A firm that hires out automation by the month needs an industrial robot arm with six axes. Its customers load machines, pack parts and move small assemblies. Each hire means a new site, a new program and often a new operator, so units are driven into their travel limits, knocked in transport and wiped down in a hurry. A full-speed run into a limit of the base, shoulder or elbow must not scrap a main structural part. The arm must hold its pose when power is cut. It must keep its position count in storage, and its zero must be checkable on site without measuring equipment.

The arm bolts to the firm's pedestals and runs from its existing control cabinets. Their cables end in round MIL-DTL-5015 connectors, 28-21 for power and 22-14 for signals.

The maker is an industrial machinery builder with machining, fabrication, finishing and assembly shops. It also has regular suppliers of castings, forgings, plastics, rubber, gears, electronics, bearings and drives.

| Item | Target or limit |
|---|---|
| Volume | 800 a year |
| Payload, gripper included | 5 kg, centred 100 mm beyond the tool face |
| Reach, base axis to wrist centre | 940 mm |
| Base turn | at least ±150°, 200°/s |
| Tool rotation | at least ±300°, 500°/s |
| Repeatability | ±0.1 mm |
| Mass without cabinet | at most 65 kg |
| Pedestal | top 450 × 380 mm, four M12 on 351 × 290 mm |
| Tool face | ISO 9409-1-31.5-4-M5 |
| Supply | 230 V, 3.7 kVA |
| Enclosure | IP54 |
| Duty | two shifts a day |

The designer's answer:

**What 5 kg at full stretch asks of each joint**

I number the joints J1 to J6 from the base. I put J2 50 mm ahead of J1, which leaves 890 mm of reach to share. An upper arm of 426 mm and a forearm of 447 mm, set 125 mm off the elbow axis, give 50 + 426 + √(447² + 125²) = 940 mm. The two halves are nearly equal, so the arm also works close to its base.

The tool face stands 130 mm from the wrist centre, so the load hangs 230 mm from J5.

- J5: 5 × 9.81 × 0.23 = 11.3 N m, about 12.8 with the wrist's own weight. J4 sees the same when the wrist is bent square.
- J3: 5 × 9.81 × 0.694 = 34 N m, about 68 with the links.
- J2: 5 × 9.81 × 1.120 = 55 N m. About 24 kg of links brings it to roughly 170.
- J1 carries no weight but must turn the stretched arm. The load alone is 5 × 1.17² = 6.8 kg m², and I estimate 15 in all.

**Where the motors sit**

The J3 motor could stay at the shoulder and drive the elbow by a belt. That would take 1.45 × 9.81 × 0.426 = 6 N m off J2, under 3% of its rating, and put a long elastic belt in the arm. The motor goes on the J3 axis.

The J6 motor could sit in the forearm behind bevel gears. In the wrist barrel its body runs from 66 mm ahead of J5 to 29 mm behind, so it nearly balances and loads J5 by about 0.1 N m. It goes in the wrist, with no bevel gears to add play.

The 125 mm elbow offset lets J4 pass above J3. In one plane, the J3 reducer's 119 mm flange and the J4 drive would want the same space.

**Six drives**

All six motors are bought servos with brakes and absolute encoders. Every reducer carries its link on its own main bearing, so the castings need no bearing pairs there.

| Joint | Motor and gearing | Needs, N m | Rated, N m |
|---|---|---|---|
| J1 | 750 W, 3:1 gears, 27:1 cycloidal | acceleration | 150 |
| J2 | 750 W, 121:1 cycloidal | 170 | 230 |
| J3 | 400 W, 80:1 strain wave | 68 | 81 |
| J4 | 200 W, belt 30 to 40 teeth, strain wave | 12.8 | 25 |
| J5 | 100 W, belt 30 to 36 teeth, 50:1 strain wave | 12.8 | 14.4 |
| J6 | 100 W, 50:1 strain wave | offset loads | 11 |

At 150 N m, J1 gains 150 / 15 = 10 rad/s² and reaches 200°/s in 0.35 s. A J1 motor in line with its axis would block the cables. Set 75 mm aside, it drives a hollow reducer, and a tube with a 36 mm bore carries the harness up the middle.

J5 is the tight one. At 600°/s its motor turns at 100 × 50 × 36/30 = 6,000 rpm, which is its limit.

**An arm on one side only**

A forked upper arm would need a second shoulder bearing and would enclose the elbow. A single arm bolts to the faces of two reducers and leaves the far side open for motors and covers. It must then resist twist. J1's peak of 400 N m can act about the arm's length.

- An open channel with 5 mm walls, about 240 mm developed, has J = 240 × 5³ / 3 = 10,000 mm⁴. That gives 400,000 × 5 / 10,000 = 200 MPa, too much for cast aluminium.
- A closed box round about 5,000 mm² gives 400,000 / (2 × 5,000 × 5) = 8 MPa.

I take the box. Three 36 mm core holes in its inner wall are plugged with rubber. Stress round them is higher, an estimated 42 MPa, still to be tested.

**Making the links at 800 a year**

The six links are sand castings in A356 aluminium. Die casting needs steel dies that this volume will not repay, and billet would waste most of its metal on hollow shapes. Sand casting asks for 1.1° of draft, 3 mm of stock on machined faces and walls of about 5 to 7 mm. Ribs 14 mm wide feed heavy bosses that would otherwise shrink. Reducer seats are bored after casting and kept free of paint.

Deep covers are ABS mouldings that open in a straight pull. The holes in the elbow covers' skirts are drilled afterwards, which avoids slides in the mould. Flat covers are laser-cut 5052 sheet. Rings, stub, collar and tool flange are turned from C45 steel. The J1 gears are hobbed and case hardened.

**Running into the limits**

At 237°/s the stretched arm holds ½ × 15 × 4.14² = 130 J about J1. A rigid stop would send that into a casting. Instead, a rib under the turret meets a soft 16 mm steel pin in a polyurethane sleeve at ±171°. Normal peak torque pushes with 400 / 0.124 = 3.2 kN. The pin is meant to bend at about 9 kN. Its holder comes off the outside of the base with two screws.

At J2 and J3 a lug on the arm meets polyurethane pads 2° past the working range. J4 to J6 have software limits only.

**Taking wires past five joints**

The harness is clipped on both sides of J1, J4 and J5 and twists freely between the clips. J1 turns 170° over 356 mm, or 478° per metre. J4 turns 180° over 337 mm, or 534° per metre. No cable crosses J6, so the tool can turn ±360°.

Passing J2 and J3 inside would need hollow drives with their motors set aside. An 820 mm outside conduit goes round both and can be inspected at a glance. It glides through a flared eye on the upper arm, which spreads its slack. Plug pairs behind the connector box, in the elbow and in the forearm let sections come out separately. Earth wires join all links that hold mains wiring; the upper arm has none inside, only the plastic conduit along its outside. That conduit wears and the arm is bare metal to a fault, so the arm needs an earth wire of its own from the turret across J2. Its path, clear of the gliding conduit through 178° of travel, has to be worked out and its life in bending tested. The model that follows still lacks this wire and the shorter J2 travel named below, and both hold up its release.

**Storage, transport and zero**

A lithium cell on the encoder board keeps the turn counters alive. It sits behind a small cover below the sockets and is changed with all plugs in. A 6 mm key gauge, not in the model yet, fits slots on both sides of J1 to J5 at zero. At J6 it uses the tool flange's pin hole. Two M12 holes in each side of the foot take transport brackets. These are still to be drawn, and the packed arm tested against knocks.

**Building and servicing it**

The turret and J1 reducer go on the base first, then the gear case from below. The J2 drive and upper arm follow, then the elbow with its J3 drive. Forearm and wrist are built on the bench and bolted on from inside the elbow. The wrist's own wiring and cover go on at the bench; the main harness, connector box and other covers come last. The J4 and J5 motors sit on plates that slide 2 mm each way to tension their belts.

**Check against the brief**

- **Volume:** the chosen processes suit 800 / 250 = 3.2 arms a day; whether shops and suppliers have the capacity has to be worked out. Not costed.
- **Payload:** met for the standing torques in the table; fast moves and the tilting loads on the reducers' bearings are to be tested. J5 works at 12.8 / 14.4 = 89% of its rating, the thinnest margin.
- **Reach:** met, 50 + 426 + 464.2 = 940.2 mm. An upper arm of 425 mm would miss by just under 1 mm.
- **Base turn:** met, ±170° and 237°/s.
- **Tool rotation:** met, ±360° and 588°/s.
- **Repeatability:** to be tested. Play in the J1 gears alone is 0.12 / 56.25 / 27 × 1,070 = 0.085 mm at the tool face.
- **Mass:** met. Nominal 53 kg; the sum of the links comes nearer 57.
- **Pedestal:** met. The foot is 403 × 342 mm on the given bolts. The connector box overhangs behind, nearly 70 mm above the plate.
- **Tool face and cabinet connectors:** the face is met, with four M5 on 31.5 mm, a 40 mm spigot and a 20 mm recess. The sockets are 28-21 and 22-14 as asked. Their pin order, which side has the pins, and whether the cabinets' amplifiers suit these motors and encoders are open questions to the firm, to be settled before release.
- **Supply:** motor ratings total 2.3 kW. Peak draw is to be tested.
- **IP54:** to be tested.
- **Two-shift duty:** not yet met by the conduit; the rest is to be tested. The conduit is a wear part. With J2 fully back it bends to an estimated 40 mm radius, against 88 mm usual, and its length may err by only about 10 mm either way. J2's backward travel, and the stop behind it, must end where the conduit still keeps 88 mm; that angle has to be worked out and costs some working room behind the base.
- **Holding without power:** met. The J2 brake gives 3.2 × 121 = 387 N m, J3 120 and J5 21. J4 and J5 hold through their belts, so a broken belt lets that joint go. The manual therefore has both belts changed every two years, 2 × 250 × 16 = 8,000 hours at two shifts, and the tool propped before anyone reaches under it. Whether the belts last that long is to be tested.
- **Position in storage:** provided for; cell life is to be tested.
- **Zero on site:** not shown yet. The slots are there, but the gauge must be designed and the error that its play leaves at each joint worked out.
- **Limit crashes:** to be tested. Renewing a J2 or J3 pad means taking the arm off that joint, a workshop job. A crash at J4 to J6 has no solid stop behind it, so how far J4 and J5 can overrun before they strain their wires has to be worked out.

design.py (build123d, millimetres) builds the pieces and their assembly, and ends with product, the parts list, where each made piece names the folder of its shop programs. Its other words: bodies: what moves as one, the first standing still; joins: how the copies of a body hold; joints: a tree, each at 0 in the pose drawn; flexible: thin and springy; stops: copies that meet at the end of a range; couples: gears, screws, belts and cables; order: each copy with the way it comes from, and how far; show: about six seconds of the product at work; stands: false if it is held, hung or bolted down; mounted: what a wall, door or bench holds; yearly: how many are made in a year; spec: the ratings, loads, sizes and flows of such a product; drives: what moves each axis; tools: tool points with their payload; harnesses: wires and cables with their ends, holds and runs, cut to length. Part 1 of 4:

FILE: design.py
"""Six-axis industrial robot arm: 5 kg payload, 940 mm reach. It faces -x; the upper arm is on the -y side."""
import math
from collections import namedtuple
from functools import cache

from build123d import *


# ---- Axes
J2_FORWARD, J2_HEIGHT = 50, 509
UPPER_ARM, ELBOW_OFFSET, FOREARM, FLANGE_OUT = 426, 125, 447, 130
RANGES = {1: (-170, 170), 2: (-98, 80), 3: (-80, 95), 4: (-180, 180), 5: (-120, 120), 6: (-360, 360)}
J2_POSE, J3_POSE, J5_POSE = 19, 20.5, 27.5  # from upper arm upright and forearm level; + is back and up

ARM_AT = Pos(-J2_FORWARD, 0, J2_HEIGHT) * Rot(0, J2_POSE, 0)
ELBOW_AT = ARM_AT * Pos(0, 0, UPPER_ARM) * Rot(0, J3_POSE, 0)
FOREARM_AT = ELBOW_AT * Pos(0, 0, ELBOW_OFFSET)
WRIST_AT = FOREARM_AT * Pos(-FOREARM, 0, 0) * Rot(0, J5_POSE, 0)

# ---- Shop sizes
DRAFT = 1.1
STOCK = 3  # on the machined faces of castings
PRINT = 25  # length of core prints
WALL = 6
FEED_RIB = 14  # width of the ribs that lead the melt from a riser to a boss while a casting freezes
COVER_WALL = 2.5
COVER_BLEND = COVER_WALL / 2  # in the inside corners of mouldings
GASKET, SQUEEZED = 1, 0.8
FOAM, FOAM_SQUEEZED = 3, 2
COVER_RIM, SHOULDER_D = 3, 4  # shoulder screws hold a cover's rim on foam, and set its squeeze
BOSS_R, BOSS_SPOT = 6, 14  # cast bosses for clips and earth screws, and their spot face
LEAD = 0.5  # lead-in chamfers
PLAY = 0.02  # off a spigot that goes into an H7 bore
CIRCLED = 0.1  # on a seat that is too large for the boring head
PRESS = 0.04  # interference of the bearing's outer ring
PIN_PRESS = 0.02  # off the reamed hole of an m6 pin
PITCH = {3: 0.5, 4: 0.7, 5: 0.8, 6: 1, 8: 1.25, 10: 1.5, 12: 1.75}
TAP_DRILL = {3: 2.5, 4: 3.3, 5: 4.2, 6: 5, 8: 6.8, 10: 8.5, 12: 10.2}
CLEARANCE = {3: 3.4, 4: 4.5, 5: 5.5, 6: 6.6, 8: 9, 10: 11, 12: 14}
HEAD = {3: 5.5, 4: 7, 5: 8.5, 6: 10, 8: 13, 10: 16}  # ISO 4762
HEX_KEY = {3: 2.5, 4: 3, 5: 4, 6: 5, 8: 6, 10: 8}
WASHER = {4: (9, 0.8), 5: (10, 1)}  # ISO 10673 N, outside and thickness: captive on the screws that bear on slots
KEY = {8: (3, 1.4), 14: (5, 2.3), 19: (6, 2.8)}  # keys of the motors' shafts: width, depth in the hub
END_SCREW = {8: (3, 10), 14: (5, 16), 19: (6, 20)}  # in the tapped ends of these shafts: thread, length

# ---- Base
FOOT_FRONT, FOOT_REAR, FOOT_HALF, FOOT_TOP = -124, 279, 171, 37
FOOT_RELIEF, FOOT_PAD, FOOT_CORNER, ANCHOR_SEAT, ANCHOR_IN = 4, 62, 9, 20, 26
ANCHORS = [(x, y) for x in (FOOT_FRONT + ANCHOR_IN, FOOT_REAR - ANCHOR_IN) for y in (ANCHOR_IN - FOOT_HALF, FOOT_HALF - ANCHOR_IN)]
ANCHOR_SPOT = 28
FOOT_RIBS_Y = (-50, 50)  # under the rear of the foot: they feed the land of the bottom cover and the pad of the connector box
DOWELS, DOWEL_D, DOWEL_DEPTH = [(FOOT_FRONT + 50, 14 - FOOT_HALF), (FOOT_REAR - 50, FOOT_HALF - 14)], 8, 10
COLUMN_R, COLUMN_REAR, COLUMN_TOP, COLUMN_WALL = 116, 237, 283, 5
NECK_R, NECK_TOP, NECK_BLEND = 109, 328, 10
WELL_R, WELL_MOUTH, DRAIN_D, DRAIN_X = 102, 85, 5, -6  # the well of the J1 reducer
V_RING_SECTION, V_RING_BODY = 6.5, 6  # type L: it sits on the turret's hub, and its lip runs on top of the neck
HUMP_HALF, HUMP_REAR, HUMP_TOP = 62, 164, 305
HUMP_RIB_END = 140  # a rib ties the hump to the shelf
SHELF_UNDER, SHELF_TOP, SHELF_HOLE, J1_FACE = 274, 295, 74, 292
HATCHWAY_R, HATCHWAY_REAR, BOTTOM_SEAT = 100, 215, 24
BOX_SEAT, BOX_Z, BOX_PAD_HALF, BOX_WINDOW = 239, 144, 95, (130, 120)
BOX_W, BOX_H, BOX_DEPTH, BOX_PANEL, BOX_FACE, BOX_WALL, BOX_FLANGE = 162, 149, 75, (146, 128), 93, 4, 6
BATTERY_Y, BATTERY_COVER, BATTERY_WINDOW = -38, (112, 50), (88, 36)
BOTTOM_T, EARTH_LUG = 4, (54, 49)
GREASE_Z, GREASE_BOSS, GREASE_HOLE, NIPPLE_D, NIPPLE_L = 249, 73, 16, 10, 56

# ---- Turret
DISC_R, DISC_UNDER, DISC_TOP = 147, 330, 366
BARREL_R, TURRET_NEAR, TURRET_FAR, TOWER_REAR = 89, -56, 30, 131
WAIST_R, WAIST_ANGLE, WAIST_EDGE = 90, 205, 36
J2_FACE = -61  # output face of the reducer
J2_FLOOR = 18
J1_POCKET, J1_OUTLET = 354, (20, 56)
BLOCK_X, BLOCK_W, BLOCK_BACK, BLOCK_OUT, BLOCK_H, BLOCK_SLOPE = 16, 76, -55, 75, 57, 40
BLOCK_SEAT, CABLE_PORT_Z, CABLE_PORT_D = (120, 62), 396, 40
BLOCK_EAR, BLOCK_EAR_T, BLOCK_BOSS = (46, 25), 8, 10
TURRET_WINDOW = (-40, 60, 381, 422, 10)  # under the J2 motor cover: from and to in x and z, corner

# ---- Upper arm
SHOULDER_R, ARM_END_R, ARM_HALF, ARM_EDGE = 80, 60, 63, 12
ARM_BOSS, ARM_INNER, ARM_SHOULDER, ARM_OUTER, ARM_END = -58, -70, -101, -130, -117
J2_MOUTH, J3_MOUTH = -54, -69  # the faces round the two pilots; at J2 a step reaches into the barrel and shuts the gap
CHANNEL_R, CHANNEL_FLOOR = 46, -107
ARM_WALL, CORE_HOLE, CORE_HOLES_Z = 5, 36, (135, 225, 315)
Ring = namedtuple("Ring", "od bore seat")
SHOULDER_RING, ELBOW_RING, RING_T = Ring(130, 68, -90), Ring(99, 46, -106), 6
J3_FACE = -76
CLAMP_Z, CLAMP_W, CLAMP_FOOT, CLAMP_SEAT, CLAMP_SCREW, CLAMP_T = 163, 24, 16, -128, 47, 4
CONDUIT_D, CONDUIT_Y, CLAMP_R = 44, -140, 25
CLAMP_FLARE = 1.2  # of its bore toward both ends

# ---- Elbow
ELBOW_R, ELBOW_REAR, ELBOW_TOP, ELBOW_FLOOR = 69, 72, 191, 56
ELBOW_NEAR, ELBOW_BARREL, ELBOW_FAR = -56, 6, 72
SHROUD_R, SHROUD_END = 64.5, -68  # the ring that shuts the gap to the upper arm
SKIRT, LIP_WALL, LIP_PLAY, REAR_SILL = 11, 5, 0.4, 80
LIP, LIP_INSET = SKIRT + FOAM_SQUEEZED, COVER_WALL + LIP_PLAY
J3_FLOOR, J3_MOTOR_FACE, J3_MOTOR_ROOM = -21, -10, 90
J4_BOSS_R, J4_BOSS, J4_BLEND, J4_FACE, J4_WEB, J4_HOLE = 53, -100, 12, -89, -79, 37
J4_PLATE_SEAT, J4_POST_Y, J4_POST_Z = -36, 50, 27
J3_PORT, GROMMET_D, MOTOR_CABLE_D, ENCODER_CABLE_D = (0, 40), 35, 6, 3.6
INLET, INLET_PLATE, INLET_BOSS_D, INLET_H, INLET_T = (29, 142), (76, 86), 70, 28, 6

# ---- Forearm
FOREARM_SEAT, FOREARM_FLANGE_R, FOREARM_FLANGE_T, FOREARM_NECK_R = -111, 55, 11, 47
FORK_REAR, FORK_ROOT, FORK_R, FORK_NEAR, FORK_FAR = -194, -356, 50, -76, 86
GAP_NEAR, GAP_FAR = -50, 62
J5_FACE, J5_PLATE_SEAT, STUB_SEAT, STUB_PILOT, STUB_FLANGE, STUB_BORE = -36, -62, 69, 54, 74, 44
HATCH_X, HATCH_SIZE, HATCH_SEAT, HATCH_OPENING = -276, (148, 110), -50.5, (118, 88)
BELT_COVER_H, BELT_COVER_SLOPE = 18, 40

# ---- Wrist
WRIST_HALF, WRIST_FRONT, WRIST_REAR, WRIST_R, WRIST_END = 48, -44, 63, 47.5, -107
WRIST_BOSS_R, WRIST_BOSS, WRIST_WEB, WRIST_BORE, WRIST_OPENING = 47, 60, -28, 64, 72
CAP_H, WRIST_COVER = 16, (86, 86)
WRIST_FEED_T = 11  # of roof and floor, along the feed ribs
J6_FACE, J6_MOTOR_FACE, ADAPTER_T = -104, -66, 4
BEARING = (50, 65, 7)
SEAL = (40, 62, 7)
TOOL_SPIGOT, TOOL_RECESS, TOOL_PCD, TOOL_PIN = 40, 20, 31.5, 5  # ISO 9409-1-31.5-4-M5

# ---- Servo motors, each with brake and absolute encoder
Servo = namedtuple("Servo", "frame length flange spigot pcd m shaft shaft_l brake encoder outlet")
SERVO_750 = Servo(80, 126, 10, 70, 90, 6, 19, 35, 30, 26, "front")
SERVO_400 = Servo(60, 118, 8, 50, 70, 5, 14, 30, 26, 22, "front")
SERVO_200 = SERVO_400._replace(length=92, brake=22, encoder=20, outlet="side")
SERVO_100 = Servo(40, 95, 5, 30, 46, 4, 8, 25, 24, 22, "rear")
OUTLET_PITCH = 18

# ---- Reducers. Lengths run back from the output face; tip is where the input ends, + if it comes out through that face
Reducer = namedtuple("Reducer", "out_d out_l out_pcd out_n out_m nose body flange_at flange_t od pcd n m back length shaft bore tip")
J1_REDUCER = Reducer(118, 30, 98, 8, 8, 5, 134, 26, 12, 164, 149, 12, 6, 134, 60, 54, 46, 32)
J2_REDUCER = Reducer(124, 31, 111, 16, 6, 9, 134, 40, 12, 159, 147, 16, 6, 132, 65, 30, 19, -86)
J3_REDUCER = Reducer(93, 38, 83, 16, 5, 20, 99, 36, 9, 119, 110, 12, 4, 96, 53, 24, 14, -61)
J4_REDUCER = Reducer(62, 22, 46, 8, 4, 4, 74, 14, 8, 95, 84, 12, 3, 74, 47, 26, 21, 29)
J5_REDUCER = Reducer(54, 21, 40, 12, 3, 14.5, 62, 22, 7, 78, 71, 12, 3, 54, 33, 8, 0, -53)
J6_REDUCER = Reducer(54, 14, 47, 8, 3, 4, 62, 14, 7, 78, 71, 8, 3, 54, 29, 14, 8, -34)
J1_INPUT, J4_INPUT = (68, 57), (34, 27.5)  # input end and its bolt circle

# ---- End stops
# J1: a rib under the turret meets a polyurethane sleeve 1 degree past the range. Its soft steel pin bears twice the drive's peak torque,
# and bends at 9 kN to take the 130 J of a crash at full speed. The pin's holder lies in a groove on the far side of the base, whose flanks
# take the moment; after a crash, two screws free holder and pin from outside
STOP_RADIUS, STOP_ANGLE, STOP_SEAT, STOP_SPOT, STOP_SLEEVE, STOP_RIB, STOP_RIB_EDGE = 124, 73, 312, 30, 28, 10, 339
HOLDER, HOLDER_T, HOLDER_SCREWS, HOLDER_PLAY, GROOVE_LIP = (72, 29), 24, 48, 0.1, 12
# J2, J3: a lug cast on the upper arm runs round the reducer and meets a polyurethane pad at each end of a block,
# which a row of the flange screws clamps. Squeezed to half, a pad takes the 150 or 75 J of a crash at full speed, at up to 24 or 16 kN,
# and is then renewed. At J2 the five M6 screws bear 30 kN. At J3 the block lies against the housing's bore and is keyed into it by a tongue,
# so that its screws only hold it down
Stop = namedtuple("Stop", "reducer screws width height turns")  # turns: of the arm against the housing, counterclockwise from the arm's side
J2_STOP = Stop(J2_REDUCER, range(10, 15), 11, 26, (-RANGES[2][1], -RANGES[2][0]))
J3_STOP = Stop(J3_REDUCER, range(2, 6), 9, 24, RANGES[3])
OVERRUN, BLOCK_END, PAD_ANGLE = 2, 7, 20  # degrees: past the range, past the last screw, of a pad
PAD_H, LUG_REACH = 20, 19
J3_ROOM, TONGUE_ANGLE, TONGUE_W, TONGUE_END, TONGUE_ROOT, TONGUE_PLAY = J3_REDUCER.od + 3, 75, 16, 80, 6.5, 0.05
TONGUE_FLOOR = J3_FACE + J3_REDUCER.flange_at + 0.5

# ---- Gears and belts
MODULE, PINION_TEETH, WHEEL_TEETH, BACKLASH = 1.5, 25, 75, 0.06
GEAR_CENTRES = MODULE * (PINION_TEETH + WHEEL_TEETH) / 2
WHEEL_W, PINION_W, PINION_HUB, PINION_HUB_D = 12, 15, 12, 33
J1_MOTOR_FACE, CASE_FLOOR, CASE_FLANGE = 230, 11, 8
BELT_PITCH, BELT_W, SMALL_PULLEY, J4_PULLEY, J5_PULLEY = 3, 9, 30, 40, 36  # HTD 3M
J4_BELT, J4_CENTRES, J4_BELT_X = 102, 100.4, -52
J5_BELT, J5_CENTRES, J5_BELT_Y = 120, 130.5, -84
PLATE_T, SET_SCREW, COLLAR_R = 6, 6, 53.5
TAKE_UP = 2  # a motor plate slides this far each way in its slots
GUIDE_PLAY = 0.3  # on each side of the J5 motor plate, whose recess guides it along the belt
PULLEY_FACE, PULLEY_RIM, PULLEY_HUB, PULLEY_ON_MOTOR = 10.6, 1.2, 7.5, -22
PINION_Z = 236.5
FITTING_THREAD, FITTING_PITCH, FITTING_STUB, FITTING_SEAT, FITTING_H = 40, 1.5, 14, 3, 42  # EN 60423 M40x1.5
FITTING_HOLE, FITTING_WALL, LOCK_NUT, LOCK_NUT_T, LOCK_NUT_ROOM = 40.5, 7, 46, 5, 54
PLUG_PITCH = 1  # DIN 906 M8x1; its taper is drawn parallel
Socket = namedtuple("Socket", "at shell hole flange screws rings male", defaults=[False])
SIGNAL_SOCKET = Socket((-38, 26), 34.9, 35.5, 41.3, 31.75, ((0, 1), (11, 6), (22, 12)))  # MIL-DTL-5015 MS3102 22-14
POWER_SOCKET = Socket((38, 26), 44.5, 45, 50.8, 39.7, ((0, 1), (10, 6), (20, 12), (30, 18)), male=True)  # MIL-DTL-5015 MS3102 28-21P
SOCKETS, SOCKET_BACK = (SIGNAL_SOCKET, POWER_SOCKET), 12
CONTACT_D, CONTACT_L = 1.6, 6  # size 16. The power inlet has the pins, so that the live end of the cabinet's cable is shrouded
BOARD, BOARD_T, BOARD_Y, BOARD_BOSS = (124, 52), 1.6, -29, 10
ENCODER_HEADERS, SIGNAL_HEADER, CELL = [(11 - 11 * k, 16) for k in range(6)], (39, 4), (6, -13)
TIE_POST = 30
Clip = namedtuple("Clip", "d reach run arc")  # rubber-lined P-clips: the bundle, from it to the screw, the rubber's straight and its arc
LARGE_CLIP, MIDDLE_CLIP, SMALL_CLIP, SIGNAL_CLIP = Clip(11, 13.5, 5.6, 287), Clip(7, 12, 4.4, 278), Clip(4, 11, 3.2, 268), Clip(3, 11, 2.7, 263)
CLIP_W, CLIP_T, CLIP_LINER, CLIP_LEGS = 12, 0.8, 1.5, 1.8
ZERO_KEY = 6

WAYS = {"+X": ((1, 0, 0), (0, 1, 0)), "-X": ((-1, 0, 0), (0, 1, 0)), "+Y": ((0, 1, 0), (1, 0, 0)),
        "-Y": ((0, -1, 0), (1, 0, 0)), "+Z": ((0, 0, 1), (1, 0, 0)), "-Z": ((0, 0, -1), (1, 0, 0))}
UP, DOWN = (Align.CENTER, Align.CENTER, Align.MIN), (Align.CENTER, Align.CENTER, Align.MAX)


def facing(way, x=0, y=0, z=0):
    """A seat: a face at x, y, z that looks the given way."""
    return Plane((x, y, z), z_dir=WAYS[way][0], x_dir=WAYS[way][1]).location


def polar(r, angle, x=0, y=0):
    return x + r * math.cos(math.radians(angle)), y + r * math.sin(math.radians(angle))


def bolt_circle(pcd, count, start=0):
    return [polar(pcd / 2, start + 360 * k / count) for k in range(count)]


def grid(w, h, x=0, y=0):
    return [(x + i * w / 2, y + j * h / 2) for i, j in ((-1, -1), (1, -1), (1, 1), (-1, 1))]


def clip_rise(clip):
    """From its seat to the middle of the bundle."""
    return clip.d / 2 + CLIP_LINER + CLIP_T


# ---- Seats, each in the frame of its link
J1_AT = facing("-Z", z=J1_FACE)
J2_AT = facing("-Y", -J2_FORWARD, J2_FACE, J2_HEIGHT)
J3_AT = facing("-Y", y=J3_FACE)
J4_AT = facing("+X", J4_FACE)
J5_AT = facing("+Y", -FOREARM, J5_FACE)
J6_AT = facing("-X", J6_FACE)
J1_MOTOR_AT = facing("-Z", GEAR_CENTRES, 0, J1_MOTOR_FACE)
J2_MOTOR_AT = facing("+Y", -J2_FORWARD, TURRET_FAR, J2_HEIGHT)
J3_MOTOR_AT = facing("+Y", y=J3_MOTOR_FACE)
J4_MOTOR_AT = facing("+X", J4_PLATE_SEAT + PLATE_T, J4_CENTRES, ELBOW_OFFSET)
J5_MOTOR_AT = facing("+Y", J5_CENTRES - FOREARM, J5_PLATE_SEAT)
J6_MOTOR_AT = facing("+X", J6_MOTOR_FACE) * Rot(0, 0, 180)
J5_PLATE_AT = facing("-Y", J5_CENTRES - FOREARM, J5_PLATE_SEAT)
BOX_PAD = facing("+X", BOX_SEAT, 0, BOX_Z)
BOX_AT = BOX_PAD * Pos(0, 0, SQUEEZED)
BOX_INSIDE = BOX_FACE - 7
BOARD_AT = BOX_AT * Pos(0, BOARD_Y, BOX_INSIDE - BOARD_BOSS) * Rot(0, 180, 0)
BATTERY_AT = BOX_AT * Pos(0, BATTERY_Y, BOX_FACE)
STOP_PIN = polar(STOP_RADIUS, STOP_ANGLE)
HOLDER_AT = facing("+Y", STOP_PIN[0], STOP_PIN[1] - HOLDER_T / 2, STOP_SEAT - HOLDER[1] / 2)
DRAIN_AT = facing("+Y", DRAIN_X, HOLDER_AT.position.Y, COLUMN_TOP + DRAIN_D / 2 + 0.3)
BLOCK_AT = Pos(BLOCK_X, BLOCK_BACK, DISC_TOP)
BLOCK_PORT = Pos(0, -57, 35) * Rot(90 - BLOCK_SLOPE, 0, 0)
INLET_AT = facing("-Y", INLET[0], ELBOW_NEAR, INLET[1])
HATCH_AT = facing("-Z", HATCH_X, 0, HATCH_SEAT)
TOP_COVER, TOP_COVER_T = (ELBOW_R + ELBOW_REAR - 1, ELBOW_FAR - ELBOW_NEAR), 5
REAR_COVER, REAR_COVER_H = (ELBOW_FAR - ELBOW_NEAR, ELBOW_TOP - REAR_SILL), 42
SIDE_COVER, SIDE_COVER_H, SIDE_COVER_LEAN = (ELBOW_R + ELBOW_REAR - 1, ELBOW_TOP - ELBOW_FLOOR), 64, 16
TOP_COVER_AT = facing("+Z", ELBOW_REAR - TOP_COVER[0] / 2, ELBOW_FAR - TOP_COVER[1] / 2, ELBOW_TOP)
REAR_COVER_AT = facing("+X", ELBOW_REAR, ELBOW_FAR - REAR_COVER[0] / 2, ELBOW_TOP - REAR_COVER[1] / 2)
SIDE_COVER_AT = facing("+Y", ELBOW_REAR - SIDE_COVER[0] / 2, ELBOW_FAR, ELBOW_TOP - SIDE_COVER[1] / 2)
SHEET = 2
J1_CLIPS_Z, CLIP_SPACER = (62, 414), 20
BRACKET_W, BRACKET_T, BRACKET_BEND, BRACKET_FOOT, BRACKET_HOLES = 26, 4, 8, 36, [(27, -6), (27, 6)]
BRACKET_CLIP = J1_MOTOR_FACE - J1_CLIPS_Z[0]
BRACKET_H = BRACKET_CLIP + 10
BRACKET_AT = Pos(-clip_rise(LARGE_CLIP) - CLIP_SPACER, LARGE_CLIP.reach, J1_MOTOR_FACE) * Rot(0, 180, 0)  # it hangs from the gear case
FORK_SCREW_R = 44.3
FORK_SCREWS = [(-FOREARM - FORK_SCREW_R, 0), *grid(147, 2 * FORK_SCREW_R, -274.5)]

# ---- Screwed joints: thread, length, the link whose frame and body they have, the tapped face, places on it, and what lies under the head
Bolts = namedtuple("Bolts", "m length link seat points grip shouldered washer", defaults=[False, False])


def flange_bolts(r, length, link, at, under=0, without=()):
    points = [p for k, p in enumerate(bolt_circle(r.pcd, r.n)) if k not in without]
    return Bolts(r.m, length, link, at * Pos(0, 0, -r.flange_at - r.flange_t - under), points, r.flange_t + under)


def stop_bolts(stop, length, link, at):
    r = stop.reducer
    return flange_bolts(r, length, link, at)._replace(points=[bolt_circle(r.pcd, r.n)[k] for k in stop.screws], grip=r.flange_t + stop.height)


def cover_bolts(link, at, points):
    return Bolts(3, COVER_RIM + 5, link, at, points, COVER_RIM, True)


def clip_bolt(link, at, spacer=0):
    return Bolts(5, 30 if spacer else 8, link, at, [(0, 0)], CLIP_LEGS + spacer)


def output_bolts(r, length, link, at, grip):
    return Bolts(r.out_m, length, link, at, bolt_circle(r.out_pcd, r.out_n), grip)


def motor_bolts(s, length, link, at):
    return Bolts(s.m, length, link, at, bolt_circle(s.pcd, 4, 45), s.flange)


def shaft_end(s):
    return facing("-Z", z=-s.shaft_l)


def shaft_bolt(s, link, at):
    """Draws the floor of a reducer's input onto the end of the motor's shaft."""
    m, length = END_SCREW[s.shaft]
    return Bolts(m, length, link, at * shaft_end(s), [(0, 0)], length - 2 * m)


def skirt_seats(size, all_round):
    """Where screws go through the skirt of a cover into the lip under it."""
    sides = [facing("+X" if x > 0 else "-X", x, y, SKIRT / 2) for x, y in grid(size[0] - 0.1, size[1] - (30 if all_round else 48))]
    return sides + [facing("+Y" if y > 0 else "-Y", x, y, SKIRT / 2) for x, y in grid(size[0] - 40, size[1] - 0.1) if all_round]


REAR_SKIRT, SIDE_SKIRT = skirt_seats(REAR_COVER, False), skirt_seats(SIDE_COVER, True)
ON_FOAM = Pos(0, 0, FOAM_SQUEEZED)
SKIRT_SCREWS = [REAR_COVER_AT * ON_FOAM * seat for seat in REAR_SKIRT] + [SIDE_COVER_AT * ON_FOAM * seat for seat in SIDE_SKIRT]

# The harness is clamped on both sides of J1, J4 and J5, as far apart as the links allow
CLIPS = {"under J1": LARGE_CLIP, "over J1": LARGE_CLIP, "behind J4": MIDDLE_CLIP, "before J4": MIDDLE_CLIP,
         "cheek": SMALL_CLIP, "wrist": SMALL_CLIP, "cheek signal": SIGNAL_CLIP, "wrist signal": SIGNAL_CLIP}
CHEEK_CLIPS = (-366, 76, 23)
CROSSWISE = Rot(0, 0, 90)

BOLTS = {
    "under J1": clip_bolt("base", BRACKET_AT * facing("-X", z=BRACKET_CLIP), CLIP_SPACER),
    "over J1": clip_bolt("turret", facing("+Y", -LARGE_CLIP.reach, -clip_rise(LARGE_CLIP), J1_CLIPS_Z[1]) * Rot(0, 0, 180)),
    "behind J4": clip_bolt("elbow", facing("+Z", 42, 29, ELBOW_OFFSET - clip_rise(MIDDLE_CLIP)) * CROSSWISE),
    "before J4": clip_bolt("forearm", facing("-Z", -286, -MIDDLE_CLIP.reach, 35) * CROSSWISE),
    "cheek": clip_bolt("forearm", facing("+Y", *CHEEK_CLIPS) * CROSSWISE.inverse()),
    "cheek signal": clip_bolt("forearm", facing("+Y", *CHEEK_CLIPS[:2], -CHEEK_CLIPS[2]) * CROSSWISE),
    "wrist": clip_bolt("wrist", facing("+X", 36, 0, 28.5) * CROSSWISE),
    "wrist signal": clip_bolt("wrist", facing("+X", 50, 2, -26) * Rot(0, 0, -135)),
    "J1 stop": Bolts(10, 40, "base", HOLDER_AT, grid(HOLDER_SCREWS, 0)[:2], HOLDER_T),
    "J1 flange": flange_bolts(J1_REDUCER, 25, "turret", J1_AT),
    "J1 carrier": output_bolts(J1_REDUCER, 30, "base", J1_AT, J1_FACE - SHELF_UNDER),
    "J1 wheel": Bolts(4, 16, "J1 input", J1_AT * Pos(0, 0, J1_REDUCER.tip), bolt_circle(J1_INPUT[1], 6), WHEEL_W - 2),
    "J1 motor": motor_bolts(SERVO_750, 20, "base", J1_MOTOR_AT),
    "gear case": Bolts(6, 20, "base", facing("-Z", z=SHELF_UNDER), [(-66, -36), (-66, 36), (20, -73), (20, 73), (119, -49), (119, 49)], CASE_FLANGE),
    "bottom cover": Bolts(4, 12, "base", facing("-Z", z=BOTTOM_SEAT),
                          [polar(106, 150), polar(106, 210), *grid(180, 212, 100), *grid(0, 212, 100)[1:3], *grid(0, 80, 221)[1:3]], BOTTOM_T),
    "bracket": Bolts(4, 12, "base", BRACKET_AT, BRACKET_HOLES, BRACKET_T),
    "box": Bolts(4, 16, "base", BOX_PAD, grid(176, 120), BOX_FLANGE),
    "sockets": Bolts(3, 10, "base", BOX_AT * Pos(0, 0, BOX_FACE), [p for s in SOCKETS for p in grid(s.screws, s.screws, *s.at)], 3 + SQUEEZED),
    "battery cover": Bolts(3, 10, "base", BATTERY_AT, grid(BATTERY_COVER[0] - 12, BATTERY_COVER[1] - 14), COVER_RIM),
    "board": Bolts(3, 8, "base", BOARD_AT, grid(BOARD[0] - 10, BOARD[1] - 10), BOARD_T),
    "J2 flange": flange_bolts(J2_REDUCER, 25, "turret", J2_AT, without=J2_STOP.screws),
    "J2 stop": stop_bolts(J2_STOP, 50, "turret", J2_AT),
    "J2 output": output_bolts(J2_REDUCER, 45, "upper arm", facing("-Y", y=J2_FACE), J2_FACE - SHOULDER_RING.seat + RING_T),
    "J2 motor": motor_bolts(SERVO_750, 20, "turret", J2_MOTOR_AT),
    "J2 shaft": shaft_bolt(SERVO_750, "J2 rotor", J2_MOTOR_AT),
    "J2 cover": cover_bolts("turret", J2_MOTOR_AT, [(0, -58), (-58, -40), (58, -40), (-58, 48), (58, 48), (121, 80), (-31, 124), (121, 124)]),
    "block": Bolts(5, 14, "turret", BLOCK_AT, [(-45, -48), (45, -48)], 5),
    "block ear": Bolts(5, 16, "turret", BLOCK_AT * facing("-Y"), [BLOCK_EAR], BLOCK_EAR_T),
    "clamp": Bolts(5, 16, "upper arm", facing("-Y", 0, CLAMP_SEAT, CLAMP_Z), [(CLAMP_SCREW, 0)], CLAMP_T),
    "J3 flange": flange_bolts(J3_REDUCER, 16, "elbow", J3_AT, without=J3_STOP.screws),
    "J3 stop": stop_bolts(J3_STOP, 40, "elbow", J3_AT),
    "J3 output": output_bolts(J3_REDUCER, 45, "upper arm", facing("-Y", 0, J3_FACE, UPPER_ARM), J3_FACE - ELBOW_RING.seat + RING_T),
    "J3 motor": motor_bolts(SERVO_400, 16, "elbow", J3_MOTOR_AT),
    "J3 shaft": shaft_bolt(SERVO_400, "J3 rotor", J3_MOTOR_AT),
    "inlet": Bolts(4, 12, "elbow", INLET_AT, grid(INLET_PLATE[0] - 16, INLET_PLATE[1] - 12), INLET_T),
    "top cover": Bolts(4, 12, "elbow", TOP_COVER_AT, grid(TOP_COVER[0] - 28, TOP_COVER[1] - 28), TOP_COVER_T),
    "J4 flange": flange_bolts(J4_REDUCER, 16, "forearm", J4_AT),
    "J4 output": output_bolts(J4_REDUCER, 16, "elbow", Pos(0, 0, ELBOW_OFFSET) * J4_AT, J4_WEB - J4_FACE),
    "J4 tube": Bolts(3, 6, "forearm", facing("-X", J4_FACE - J4_REDUCER.length), bolt_circle(32, 4, 45), 3),
    "J4 pulley": Bolts(3, 20, "J4 input", J4_AT * Pos(0, 0, J4_REDUCER.tip), bolt_circle(J4_INPUT[1], 6), 14.5),
    "J4 motor": motor_bolts(SERVO_200, 14, "elbow", J4_MOTOR_AT),
    "J4 plate": Bolts(5, 16, "elbow", facing("+X", J4_PLATE_SEAT, J4_POST_Y, ELBOW_OFFSET), [(0, -J4_POST_Z), (0, J4_POST_Z)], PLATE_T, washer=True),
    "J5 flange": Bolts(3, 12, "forearm", facing("-Y", -FOREARM, J5_FACE - J5_REDUCER.flange_at), bolt_circle(J5_REDUCER.pcd, J5_REDUCER.n), J5_REDUCER.flange_t),
    "J5 output": output_bolts(J5_REDUCER, 12, "wrist", facing("+Y", y=J5_FACE), WRIST_WEB - J5_FACE),
    "J5 motor": motor_bolts(SERVO_100, 12, "forearm", J5_MOTOR_AT),
    "J5 plate": Bolts(4, 14, "forearm", J5_PLATE_AT, grid(80, 44, 12.5), PLATE_T, washer=True),
    "J5 draw": Bolts(3, 35, "forearm", facing("+X", FORK_REAR - 32, J5_PLATE_SEAT - PLATE_T / 2), [(0, 0)], 28),
    "stub": Bolts(4, 10, "forearm", facing("+Y", -FOREARM, STUB_SEAT), bolt_circle(65, 4, 45), 4),
    "belt cover": cover_bolts("forearm", facing("-Y", y=FORK_NEAR), FORK_SCREWS),
    "cheek cover": cover_bolts("forearm", facing("+Y", y=FORK_FAR), FORK_SCREWS),
    "hatch": cover_bolts("forearm", HATCH_AT, grid(136, 78)),
    "J6 flange": flange_bolts(J6_REDUCER, 16, "wrist", J6_AT, ADAPTER_T),
    "J6 motor": motor_bolts(SERVO_100, 12, "wrist", J6_MOTOR_AT),
    "J6 shaft": shaft_bolt(SERVO_100, "J6 rotor", J6_MOTOR_AT),
    "tool flange": output_bolts(J6_REDUCER, 12, "flange", J6_AT, 6),
    "end cap": Bolts(3, 20, "wrist", facing("-X", WRIST_END), bolt_circle(86.5, 4, 45), CAP_H - 3.5),
    "wrist cover": Bolts(3, 8, "wrist", facing("+X", WRIST_REAR), grid(70, 70), SHEET),
}
J2_FLANGE_HOLES, J3_FLANGE_HOLES = (BOLTS[f"J{k} flange"]._replace(points=bolt_circle(r.pcd, r.n)) for k, r in ((2, J2_REDUCER), (3, J3_REDUCER)))
# Tapped holes for what isn't a screw: transport brackets, cable saddles, plugs, earth leads, posts
LIFTING_PITCH = 108
LIFTING = [Bolts(12, 14, "base", facing(way, (FOOT_FRONT + FOOT_REAR) / 2, y, 19), grid(LIFTING_PITCH, 0)[:2], 0) for way, y in (("-Y", -FOOT_HALF), ("+Y", FOOT_HALF))]
SADDLES = Bolts(4, 6, "base", facing("-Y", 0, 3 - COLUMN_R, 233), [(x, 0) for x in (34, 72, 166, 204)], 0)
# J1's grease goes in at the gears, rises through the reducer and leaves on top of the turret's disc
J1_INLET = Bolts(8, 8, "base", facing("+Y", 0, GREASE_BOSS, GREASE_Z), [(0, 0)], 1)
J1_GREASE = Bolts(8, 8, "turret", facing("+Z", z=DISC_TOP + STOCK), [J1_OUTLET], -1)
GREASE_PORT = facing("+Y", 0, round(COLUMN_R - (GREASE_Z - FOOT_TOP) * math.tan(math.radians(DRAFT)), 1), GREASE_Z)
J2_GREASE = Bolts(8, 8, "turret", J2_MOTOR_AT, [(-57, 0), (57, 0)], -1)
EARTH = {  # each link that holds mains wiring has a screw for the bond that comes and one for the bond that goes on
    "box": Bolts(4, 8, "base", BOARD_AT * Pos(0, 48 - BOARD_Y), [(0, 0), (22, 4)], 1),
    "base": Bolts(4, 8, "base", BOX_PAD, [(side * EARTH_LUG[0], EARTH_LUG[1]) for side in (-1, 1)], 1),
    "turret": Bolts(4, 8, "turret", facing("+Y", y=-40), [(-29, -394), (48, -412)], 1),
    "elbow": Bolts(4, 8, "elbow", facing("+Z", z=74), [(12, -18), (-12, -18)], 1),
    "forearm": Bolts(4, 8, "forearm", facing("-Z", z=35), [(-235, 30), (-260, 30), (-235, -30)], 1),
    "wrist": Bolts(4, 8, "wrist", facing("+X", 48), [(-17, -23)], 1),
}
EARTH_STUD, STUD_X = (4, 10), -280  # pressed into the cheek cover, which floats on its foam
TOOL_HOLES = Bolts(5, 7, "flange", Pos(0, 0, FLANGE_OUT + J6_FACE), bolt_circle(TOOL_PCD, 4, 45), 0)
COLLAR_SCREWS = [facing(way, side * (J4_REDUCER.od / 2 + SET_SCREW), 0, -18) for way, side in (("+X", 1), ("-X", -1))]
TURRET_POST = facing("+Y", -60, TURRET_FAR, 408)
ELBOW_POST = facing("+Y", INLET[0] + 26, ELBOW_NEAR + WALL, INLET[1])

# ---- Zero slots. At its zero, a key gauge enters the slots on both sides of a joint; at J6 the gauge sits on the tool flange's pin hole.
# Each has the middle of its closed end on its floor, and runs out along x
Slot = namedtuple("Slot", "seat length depth")
ZERO_TURN = Rot(0, 0, 45)
ZERO = {
    "J1 base": Slot(Pos(DISC_R + 10, 0, HUMP_TOP - 3) * Rot(0, 0, 180), 13, 3),
    "J1 turret": Slot(facing("-Z", DISC_R - 10, 0, DISC_UNDER + 5), 15, 5),
    "J2 turret": Slot(facing("-Y", -J2_FORWARD, TURRET_NEAR + 6, J2_HEIGHT) * ZERO_TURN * Pos(BARREL_R - 13, 0), 17, 6),
    "J2 arm": Slot(facing("+Y", y=ARM_BOSS - 5) * ZERO_TURN.inverse() * Pos(SHOULDER_R - 5, 0), 10, 9),
    "J3 arm": Slot(facing("+Y", 0, J3_MOUTH - 5, UPPER_ARM) * ZERO_TURN.inverse() * Pos(ARM_END_R - 4, 0), 9, 5),
    "J3 elbow": Slot(facing("-Y", y=SHROUD_END + 5) * ZERO_TURN * Pos(SHROUD_R - 8, 0), 13, 5),
    "J4 elbow": Slot(facing("-X", J4_BOSS + 6, J4_BOSS_R - 2, ELBOW_OFFSET), 7, 6),
    "J4 forearm": Slot(facing("+X", FOREARM_SEAT - 6, FOREARM_FLANGE_R - 4), 9, 6),
    "J5 forearm": Slot(Pos(-FOREARM, GAP_FAR + 2.5, FORK_R - 5) * Rot(0, 0, -90), 8, 5),
    "J5 wrist": Slot(facing("+Y", 0, WRIST_BOSS - 6, WRIST_BOSS_R - 5) * Rot(0, 0, -90), 9, 6),
    "J6 wrist": Slot(facing("-X", WRIST_END + 6, WRIST_R - 2.5), 7, 6),
}

# ---- Pressed pins and how far they stand out of their seat
Pins = namedtuple("Pins", "d length link seat points out")
PINS = {
    "J1": Pins(16, 70, "base", facing("+Z", z=STOP_SEAT), [STOP_PIN], 42),
    "gear case": Pins(6, 16, "base", BOLTS["gear case"].seat, [(-74.5, 0), (50, 67)], 6),
}
PIN_LEAD = {6: 1.2, 16: 3}
CASE_PIN_PLAY = (0.02, 0.1)  # the first pin sets the gears' centres, the second only clocks the case


# ---- Features that many pieces share

def outline(*corners):
    """A sketch through corners (x, y) or (x, y, radius)."""
    with BuildSketch() as sketch:
        points = [c[:2] for c in corners]
        turning = sum(a[0] * b[1] - a[1] * b[0] for a, b in zip(points, points[1:] + points[:1]))
        Polygon(*(points if turning > 0 else points[::-1]), align=None)
        for x, y, *radius in corners:
            if radius and radius[0]:
                fillet(sketch.vertices().sort_by_distance((x, y))[0], radius[0])
    return sketch.sketch


def span(x0, x1, y0, y1, radius=0):
    return outline((x0, y0, radius), (x1, y0, radius), (x1, y1, radius), (x0, y1, radius))


def panel(size, radius, inset=0, x=0, y=0):
    w, h = size[0] / 2 - inset, size[1] / 2 - inset
    return span(x - w, x + w, y - h, y + h, radius)


def disc(radius, x=0, y=0):
    with BuildSketch() as sketch:
        with Locations((x, y)):
            Circle(radius)
    return sketch.sketch


def dee(radius, rear, corner, x=0):
    """Round about (x, 0) toward -x, square at the rear."""
    with BuildSketch() as sketch:
        with BuildLine():
            ThreePointArc((x, radius), (x - radius, 0), (x, -radius))
            Polyline((x, -radius), (rear, -radius), (rear, radius), (x, radius))
        make_face()
        fillet(sketch.vertices().group_by(Axis.X)[-1], corner)
    return sketch.sketch


def sector(radius, width, start, end, corner):
    """A piece of a ring, counterclockwise from start to end."""
    with BuildSketch() as sketch:
        with BuildLine():
            inner = CenterArc((0, 0), radius - width / 2, start, end - start)
            outer = CenterArc((0, 0), radius + width / 2, start, end - start)
            Line(inner @ 0, outer @ 0)
            Line(inner @ 1, outer @ 1)
        make_face()
        fillet(sketch.vertices(), corner)
    return sketch.sketch


def drawn(sketch, z0, z1, edge=0, taper=DRAFT):
    """The sketch drawn from z0 to z1, narrowing by the draft, its far edge rounded."""
    with BuildPart() as body:
        extrude(sketch, amount=abs(z1 - z0), dir=(0, 0, 1))
        if taper:
            draft([f for f in body.faces() if abs(f.normal_at().Z) < 0.5], Plane.XY, taper)
        if edge:
            fillet(body.faces().sort_by(Axis.Z)[-1].edges(), edge)
        if z1 < z0:
            mirror(about=Plane.XY, mode=Mode.REPLACE)
    return Pos(0, 0, z0) * body.part


def across(sketch, y0, y1, edge=0, taper=DRAFT):
    """The same along y, for a sketch in x and z."""
    return Rot(90, 0, 0) * drawn(sketch, -y0, -y1, edge, taper)


def parted(sketch, near, far, edge=0):
    """Drawn both ways from a parting at y = 0."""
    return across(sketch, 0, near, edge) + across(sketch, 0, far, edge)


def turned(*corners):
    """Corners (radius, z) revolved about z."""
    with BuildPart() as body:
        revolve(Plane.XZ * outline(*corners), Axis.Z)
    return body.part


def cut(*bodies):
    for body in bodies:
        add(body, mode=Mode.SUBTRACT)


def drill(seat, points, d, depth, above=0):
    with Locations(*[seat * Pos(x, y, above) for x, y in points]):
        Cylinder(d / 2, depth + above, align=DOWN, mode=Mode.SUBTRACT)


def bore(seat, d, depth):
    """A seat with its lead-in."""
    cut(seat * turned((0, -depth), (d / 2, -depth), (d / 2, -LEAD), (d / 2 + LEAD, 0), (0, 0)))


def thread_depths(b):
    """Depth of full thread, and of the tap drill."""
    full = math.ceil(b.length - b.grip + 2 * PITCH[b.m])
    return full, math.ceil(full + 3 * PITCH[b.m])


def tap(*joints):
    for b in joints:
        full, deep = thread_depths(b)
        drill(b.seat, b.points, b.m, full)
        drill(b.seat, b.points, TAP_DRILL[b.m], deep)


def pin_depth(p):
    return p.length - p.out + 1


def ream(*pins):
    for p in pins:
        drill(p.seat, p.points, p.d - PIN_PRESS, pin_depth(p))


def clear_size(b):
    return CLEARANCE[SHOULDER_D if b.shouldered else b.m]


def clear(b, above=0):
    drill(b.seat * Pos(0, 0, b.grip), b.points, clear_size(b), b.grip, above)


def bosses(b, height):
    """Under the screws of a joint, with stock on top."""
    foot = BOSS_R + (height + 2) * math.tan(math.radians(DRAFT))
    return [b.seat * drawn(disc(foot, x, y), -height, 2) for x, y in b.points]


def face_and_tap(*joints):
    for b in joints:
        drill(b.seat, b.points, BOSS_SPOT, 0, above=3)
        tap(b)


def zero_slots(*names):
    for slot in map(ZERO.get, names):
        with BuildSketch(mode=Mode.PRIVATE) as plan:
            with Locations((slot.length / 2, 0)):
                SlotCenterToCenter(slot.length, ZERO_KEY)
        cut(slot.seat * drawn(plan.sketch, 0, slot.depth + 1, taper=0))


def block_ends(stop):
    """The angles at which a stop block begins and ends."""
    step = 360 / stop.reducer.n
    return stop.screws[0] * step - BLOCK_END, stop.screws[-1] * step + BLOCK_END


def tongue(grow):
    with BuildSketch() as sketch:
        with Locations(polar(TONGUE_END / 2, TONGUE_ANGLE)):
            SlotOverall(TONGUE_END + 2 * grow, TONGUE_W + 2 * grow, rotation=TONGUE_ANGLE)
    return sketch.sketch


def keyed_room(play=0):
    """The bore round the J3 flange, with the notch for the stop block's tongue."""
    with BuildSketch() as sketch:
        Circle(J3_ROOM / 2 - play)
        add(tongue(-play))
        fillet(sketch.vertices().sort_by_distance(polar(J3_ROOM / 2, TONGUE_ANGLE))[:2], TONGUE_ROOT + play)
    return sketch.sketch


def block_plan(stop):
    if stop == J2_STOP:
        return sector(stop.reducer.pcd / 2, stop.width, *block_ends(stop), 1)
    with BuildSketch() as sketch:
        add(sector(stop.reducer.pcd / 2 + TONGUE_W, stop.width + 2 * TONGUE_W, *block_ends(stop), 1))
        add(keyed_room(TONGUE_PLAY), mode=Mode.INTERSECT)
        fillet([sketch.vertices().sort_by_distance(polar(J3_ROOM / 2, end))[0] for end in block_ends(stop)], 1)
    return sketch.sketch


def lug_ends(stop):
    """The lug fills what the block, its pads and the joint's travel leave of the circle."""
    start, end = block_ends(stop)
    return end + PAD_ANGLE + OVERRUN - stop.turns[0], start + 360 - PAD_ANGLE - OVERRUN - stop.turns[1]


def lug_plan(stop, cast=False):
    start, end = lug_ends(stop)
    if cast:
        return sector(stop.reducer.pcd / 2 - 0.9, stop.width + 2.4, start - 3, end + 3, 3)
    return sector(stop.reducer.pcd / 2, stop.width, start, end, 1)


def lug_top(stop, face):
    """Its y, from that of the reducer's output face."""
    return face + stop.reducer.flange_at - stop.height + LUG_REACH


# ---- Base

def gear_case_outline(grow=0):
    """Round the wheel and the motor's flange."""
    with BuildSketch() as sketch:
        with BuildLine():
            side = polar(67 + grow, 80)
            rear = GEAR_CENTRES + 44 + grow
            corner = (rear, side[1] - (rear - side[0]) * math.tan(math.radians(10)))
            ThreePointArc(side, (-67 - grow, 0), (side[0], -side[1]))
            Polyline((side[0], -side[1]), (corner[0], -corner[1]), corner, side)
        make_face()
        fillet(sketch.vertices().group_by(Axis.X)[-1], 20 + grow)
    return sketch.sketch


def column(inset):
    """Round in front and square behind, where its top rolls over."""
    top, rear = COLUMN_TOP - inset, COLUMN_REAR - inset
    with BuildPart() as body:
        add(drawn(dee(COLUMN_R - inset, rear, 16 - inset), FOOT_TOP, top, 8 - inset))
        add(across(outline((-150, 0), (rear + 20, 0), (rear + 20, top - 42), (rear - 28, top, 12 - inset), (-150, top)), -150, 150, taper=0), mode=Mode.INTERSECT)
    return body.part


def hump(inset):
    with BuildPart() as body:
        add(drawn(span(60, 210, inset - HUMP_HALF, HUMP_HALF - inset), COLUMN_TOP - 20, HUMP_TOP + 5, taper=3))
        side = outline((50, 250), (HUMP_REAR + 88, 250), (HUMP_REAR, HUMP_TOP, 20), (50, HUMP_TOP))
        add(Pos(0, 0, -inset) * across(side, -100, 100, taper=0), mode=Mode.INTERSECT)
        fillet([e for e in body.edges() if e.bounding_box().size.X > 5 and e.center().Z > COLUMN_TOP - 5], 9 - inset)
    return body.part


def stop_boss(top):
    """The column's far side runs on upward for the J1 stop."""
    foot = COLUMN_TOP - 12
    side = COLUMN_R - (foot - FOOT_TOP) * math.tan(math.radians(DRAFT))
    return drawn(span(STOP_PIN[0] - HOLDER[0] / 2, STOP_PIN[0] + HOLDER[0] / 2 + 2, side - 34, side, 3), foot, top, 2)


@cache
def base_skin():
    corners = grid(FOOT_REAR - FOOT_FRONT, 2 * FOOT_HALF, (FOOT_FRONT + FOOT_REAR) / 2)
    with BuildSketch() as foot:
        add(outline(*corners))
        chamfer(foot.vertices(), FOOT_CORNER)
    with BuildPart() as skin:
        add(drawn(foot.sketch, -STOCK, FOOT_TOP))
        add(column(0))
        fillet(skin.faces().filter_by(Plane.XY).sort_by(Axis.Z)[1].inner_wires()[0].edges(), 10)
        add(drawn(disc(NECK_R), COLUMN_TOP - 10, NECK_TOP + STOCK, 2))
        fillet([e for e in skin.edges(Select.NEW) if e.center().Z < COLUMN_TOP + 1], NECK_BLEND)
        add(drawn(span(200, BOX_SEAT + 6, -BOX_PAD_HALF - 4, BOX_PAD_HALF + 4, 6), FOOT_TOP, BOX_Z + BOX_H / 2 + 4, 3))
        add(hump(0))
        add(stop_boss(STOP_SEAT + GROOVE_LIP))
        for x, y in corners:
            cut(drawn(disc(FOOT_PAD + 5, x, y), FOOT_TOP + 1, ANCHOR_SEAT + 1.5, 6, taper=10))
    return skin.part

@cache
def base_cores():
    """The room under the foot and in the column, and the well of the J1 reducer."""
    inside, deck = COLUMN_R - COLUMN_WALL, FOOT_TOP - WALL
    w, h, lug_x, lug_y = BOX_WINDOW[0] / 2, BOX_WINDOW[1] / 2, EARTH_LUG[0] - 9, EARTH_LUG[1] - 9
    with BuildSketch() as sole:
        add(span(FOOT_FRONT + WALL + 1, FOOT_REAR - WALL - 1, WALL + 1 - FOOT_HALF, FOOT_HALF - WALL - 1))
        with Locations(*grid(FOOT_REAR - FOOT_FRONT, 2 * FOOT_HALF, (FOOT_FRONT + FOOT_REAR) / 2)):
            Circle(FOOT_PAD + 12, mode=Mode.SUBTRACT)
        with Locations(*grid(LIFTING_PITCH, 2 * FOOT_HALF, (FOOT_FRONT + FOOT_REAR) / 2)):
            Rectangle(24, 60, mode=Mode.SUBTRACT)
        fillet(sole.vertices(), 6)
    with BuildSketch() as land:
        add(dee(inside, COLUMN_REAR - COLUMN_WALL, 24))
        add([span(HATCHWAY_REAR, FOOT_REAR, y - FEED_RIB / 2, y + FEED_RIB / 2) for y in FOOT_RIBS_Y])
        fillet([v for v in land.vertices().group_by(Axis.X)[-2] if abs(v.Y) < FOOT_RIBS_Y[1] + FEED_RIB], 4)
    with BuildPart() as core:
        add(column(COLUMN_WALL))
        add(hump(WALL) - drawn(disc(NECK_R), 250, 320) - drawn(span(0, HUMP_RIB_END, -WALL / 2, WALL / 2, 2), HUMP_TOP, SHELF_UNDER))
        cut(drawn(gear_case_outline(14), COLUMN_TOP, SHELF_UNDER - 2, taper=3))
        cut(*[drawn(disc(8, x, y), HUMP_TOP, SHELF_UNDER) for x, y in BOLTS["gear case"].points])
        add(drawn(dee(HATCHWAY_R, HATCHWAY_REAR, 16), 0, FOOT_TOP + 5))
        cut(*[SADDLES.seat * drawn(disc(5, x, y), 0, -14, 2, taper=2) for x, y in SADDLES.points])
        add(BOX_PAD * drawn(outline((-w, -h, 12), (w, -h, 12), (w, lug_y, 3), (lug_x, lug_y, 9), (lug_x, h, 3),
                                    (-lug_x, h, 3), (-lug_x, lug_y, 9), (-w, lug_y, 3)), -16, 10))
        add(drawn(span(BOX_SEAT - 4, BOX_SEAT + PRINT + 5, -BOX_W / 2, BOX_W / 2), FOOT_TOP - 1, BOX_Z + BOX_H / 2 - 4) - base_skin())
        add(drawn(sole.sketch, -STOCK, deck, 3) - drawn(land.sketch, deck + 1, BOTTOM_SEAT - 2, taper=3))
        add(drawn(sole.sketch, -STOCK, -STOCK - PRINT))
        add(drawn(disc(SHELF_HOLE / 2 - STOCK), SHELF_UNDER - 10, SHELF_TOP + 10))
        well = drawn(disc(WELL_R), NECK_TOP - COLUMN_WALL, COLUMN_TOP, 4) - drawn(disc(J1_REDUCER.out_d / 2 + 6), COLUMN_TOP - 1, SHELF_TOP + 2, taper=3)
        well -= stop_boss(STOP_SEAT - 4)
        add(well - [drawn(disc(8, x, y), COLUMN_TOP - 1, SHELF_TOP + 1, 3, taper=3) for x, y in BOLTS["gear case"].points[:4] + PINS["gear case"].points])
        add(drawn(disc(WELL_MOUTH), NECK_TOP - COLUMN_WALL, NECK_TOP + STOCK + PRINT))
    return core.part


def make_base():
    with BuildPart() as base:
        add(base_skin())
        cut(base_cores())
        with BuildSketch(Plane.XY.offset(FOOT_RELIEF)):
            add(span(FOOT_FRONT + FOOT_PAD, FOOT_REAR - FOOT_PAD, -200, 200))
            add(span(-200, 300, FOOT_PAD - FOOT_HALF, FOOT_HALF - FOOT_PAD))
        extrude(amount=-10, mode=Mode.SUBTRACT)
        split(bisect_by=Plane.XY)
        cut(drawn(dee(COLUMN_R - 3, COLUMN_REAR - 3, 20), BOTTOM_SEAT - 4, BOTTOM_SEAT, taper=0))
        cut(drawn(gear_case_outline(16), SHELF_UNDER - 4, SHELF_UNDER, taper=0))
        cut(drawn(span(BOX_SEAT, BOX_SEAT + 10, -120, 120), BOX_Z - BOX_H / 2 - 4, COLUMN_TOP, taper=0))
        drill(Pos(0, 0, SHELF_TOP), [(0, 0)], J1_REDUCER.out_d + 14, 0, above=4)
        bore(Pos(0, 0, SHELF_TOP), J1_REDUCER.out_d, SHELF_TOP - J1_FACE)
        drill(Pos(0, 0, J1_FACE), [(0, 0)], SHELF_HOLE, 25)
        drill(Pos(0, 0, ANCHOR_SEAT), ANCHORS, CLEARANCE[12], ANCHOR_SEAT)
        drill(Pos(0, 0, ANCHOR_SEAT), ANCHORS, ANCHOR_SPOT, 0, above=3)
        split(bisect_by=Plane.XY.offset(NECK_TOP), keep=Keep.BOTTOM)
        cut(HOLDER_AT * drawn(panel((2 * HOLDER[0], HOLDER[1]), 0), 0, 10, taper=0))
        drill(PINS["J1"].seat, PINS["J1"].points, STOP_SPOT, 0, above=GROOVE_LIP + 1)
        drill(DRAIN_AT, [(0, 0)], DRAIN_D, 12)
        ream(PINS["gear case"])
        drill(Pos(0, 0, DOWEL_DEPTH), DOWELS, DOWEL_D, DOWEL_DEPTH)
        clear(BOLTS["J1 carrier"])
        tap(BOLTS["gear case"], BOLTS["bottom cover"], BOLTS["box"], BOLTS["J1 stop"], EARTH["base"], SADDLES, *LIFTING)
        drill(GREASE_PORT, [(0, 0)], GREASE_HOLE, COLUMN_WALL + 2, above=1)
        zero_slots("J1 base")
    return base.part


# ---- Turret

WAIST = polar(BARREL_R + WAIST_R, WAIST_ANGLE, -J2_FORWARD, J2_HEIGHT)


def tower(inset=0):
    """The shoulder barrel on its pedestal, from the side."""
    r, centre = BARREL_R - inset, (-J2_FORWARD, J2_HEIGHT)
    back, front = polar(r, 36, *centre), polar(r, WAIST_ANGLE, *centre)
    toe = polar(WAIST_R + inset, -34, *WAIST)
    heel = polar(1, -54)
    reach = (TOWER_REAR - inset - back[0]) / heel[0]
    with BuildSketch() as sketch:
        with BuildLine():
            ThreePointArc(back, polar(r, 120, *centre), front)
            ThreePointArc(front, polar(WAIST_R + inset, 0, *WAIST), toe)
            Polyline(toe, (toe[0], DISC_UNDER + 10), (TOWER_REAR - inset, DISC_UNDER + 10), (TOWER_REAR - inset, back[1] + reach * heel[1]), back)
        make_face()
        fillet(sketch.vertices().group_by(Axis.X)[-1].sort_by(Axis.Y)[-1], 40 - inset)
        fillet(sketch.vertices().sort_by_distance(toe)[0], 14 - inset)
    return sketch.sketch


def waist_edge(inset=0):
    """What the broad rounding takes off the pedestal's front edge on the arm's side, below the barrel."""
    r, near = WAIST_R + 0.3 + inset, -TURRET_NEAR + 0.3 - inset
    ring = turned((r - 1, 0), (r, 0), (r, near, WAIST_EDGE - inset), (r + 50, near), (r + 50, near + 1), (r - 1, near + 1))
    return facing("-Y", WAIST[0], 0, WAIST[1]) * Rot(0, 0, 180) * ring - across(disc(BARREL_R, -J2_FORWARD, J2_HEIGHT), 0, TURRET_NEAR, 6)


@cache
def turret_skin():
    top = DISC_TOP + STOCK + 1
    with BuildPart() as skin:
        add(parted(tower(), TURRET_NEAR, TURRET_FAR + STOCK))
        for y, radius in ((TURRET_NEAR, 6), (TURRET_FAR + STOCK, 8)):
            fillet([e for e in skin.edges().filter_by_position(Axis.Y, y - 0.1, y + 0.1) if e.center().Z > DISC_UNDER + 11], radius)
        cut(waist_edge())
        plate = turned((0, 300), (DISC_R, 300), (DISC_R, 380), (0, 380))
        add(plate & parted(span(-160, 160, DISC_UNDER - 5, top), -160, 160))
        level = skin.edges().filter_by_position(Axis.Z, DISC_TOP + 1, top + 0.01).filter_by(lambda e: e.bounding_box().size.Z < 2)
        fillet([e for e in level if math.hypot((e @ 0.5).X, (e @ 0.5).Y) < DISC_R - 1 and abs((e @ 0.5).Y) > 1], 3)  # the tower's foot
        add(across(panel(BLOCK_SEAT, 10, 1, BLOCK_X, DISC_TOP + BLOCK_SEAT[1] / 2), BLOCK_BACK, BLOCK_BACK - 2))
    return skin.part


@cache
def turret_cores():
    """The hollow under the disc, the reducer rooms and the cable chamber."""
    seat = J2_FACE + J2_REDUCER.flange_at + J2_REDUCER.flange_t
    hub, rim, deck = J1_REDUCER.od / 2 + 2, DISC_R - 5, DISC_TOP - 5
    with BuildSketch() as chamber:
        add(tower(WALL + 1))
        add(disc(BARREL_R - 3, -J2_FORWARD, J2_HEIGHT), mode=Mode.SUBTRACT)
        add(span(-200, 200, 300, DISC_TOP + 1), mode=Mode.SUBTRACT)
        fillet([chamber.vertices().sort_by_distance(p)[0] for p in ((-130, 460), (30, 540), (-140, 360), (140, 360))], 6)
    with BuildPart() as core:
        add(turned((0, 290), (rim, 290), (rim, deck, 4), (hub, deck, 4), (hub, DISC_UNDER - STOCK), (J1_REDUCER.back / 2 - STOCK, DISC_UNDER - STOCK),
                   (J1_REDUCER.back / 2 - STOCK, J1_POCKET - STOCK, 3), (21, J1_POCKET - STOCK), (21, DISC_TOP + 5), (0, DISC_TOP + 5)))
        add(parted(span(-160, 160, DISC_UNDER - PRINT - 5, 400), -160, 160), mode=Mode.INTERSECT)
        half, buttress = STOP_RIB / 2 + 0.5, STOP_RADIUS - STOP_SLEEVE / 2 - 3
        rib = [(DISC_R - 1, half), (buttress + 6, half), (buttress, 11), (hub - 4, 11)]  # it meets the J1 stop
        cut(Rot(0, 0, STOP_ANGLE + 180) * drawn(outline(*rib, *[(x, -y) for x, y in rib[::-1]]), DISC_TOP, STOP_RIB_EDGE))
        cut(*[drawn(disc(8, BLOCK_X + x, BLOCK_BACK + y), DISC_TOP, DISC_TOP - BLOCK_BOSS, 2) for x, y in BOLTS["block"].points])
        add(parted(chamber.sketch, TURRET_NEAR + WALL + 1, TURRET_FAR - WALL, 3) - waist_edge(WALL + 1))
        cut(*bosses(BOLTS["over J1"], 42), *bosses(EARTH["turret"], 10), BOLTS["block ear"].seat * drawn(disc(7, *BLOCK_EAR), -2, -17, 2))
        r, back, spigot = J2_REDUCER.od / 2 - 2, J2_REDUCER.back / 2 - STOCK, SERVO_750.spigot / 2 - STOCK
        add(facing("+Y", -J2_FORWARD, 0, J2_HEIGHT) * turned(
            (0, TURRET_NEAR - PRINT), (r - 1, TURRET_NEAR - PRINT), (r, seat - STOCK, 2), (back, seat - STOCK),
            (back, J2_FLOOR, 4), (spigot, J2_FLOOR), (spigot - 1, TURRET_FAR + PRINT), (0, TURRET_FAR + PRINT)))
        cut(*[J2_MOTOR_AT * drawn(disc(8, x, y), -1, -20, 2, taper=3) for x, y in BOLTS["J2 motor"].points])  # bosses keep these holes out of the grease
    return core.part


J2_SPIGOT = J2_REDUCER.length - J2_REDUCER.flange_at - J2_REDUCER.flange_t + 1
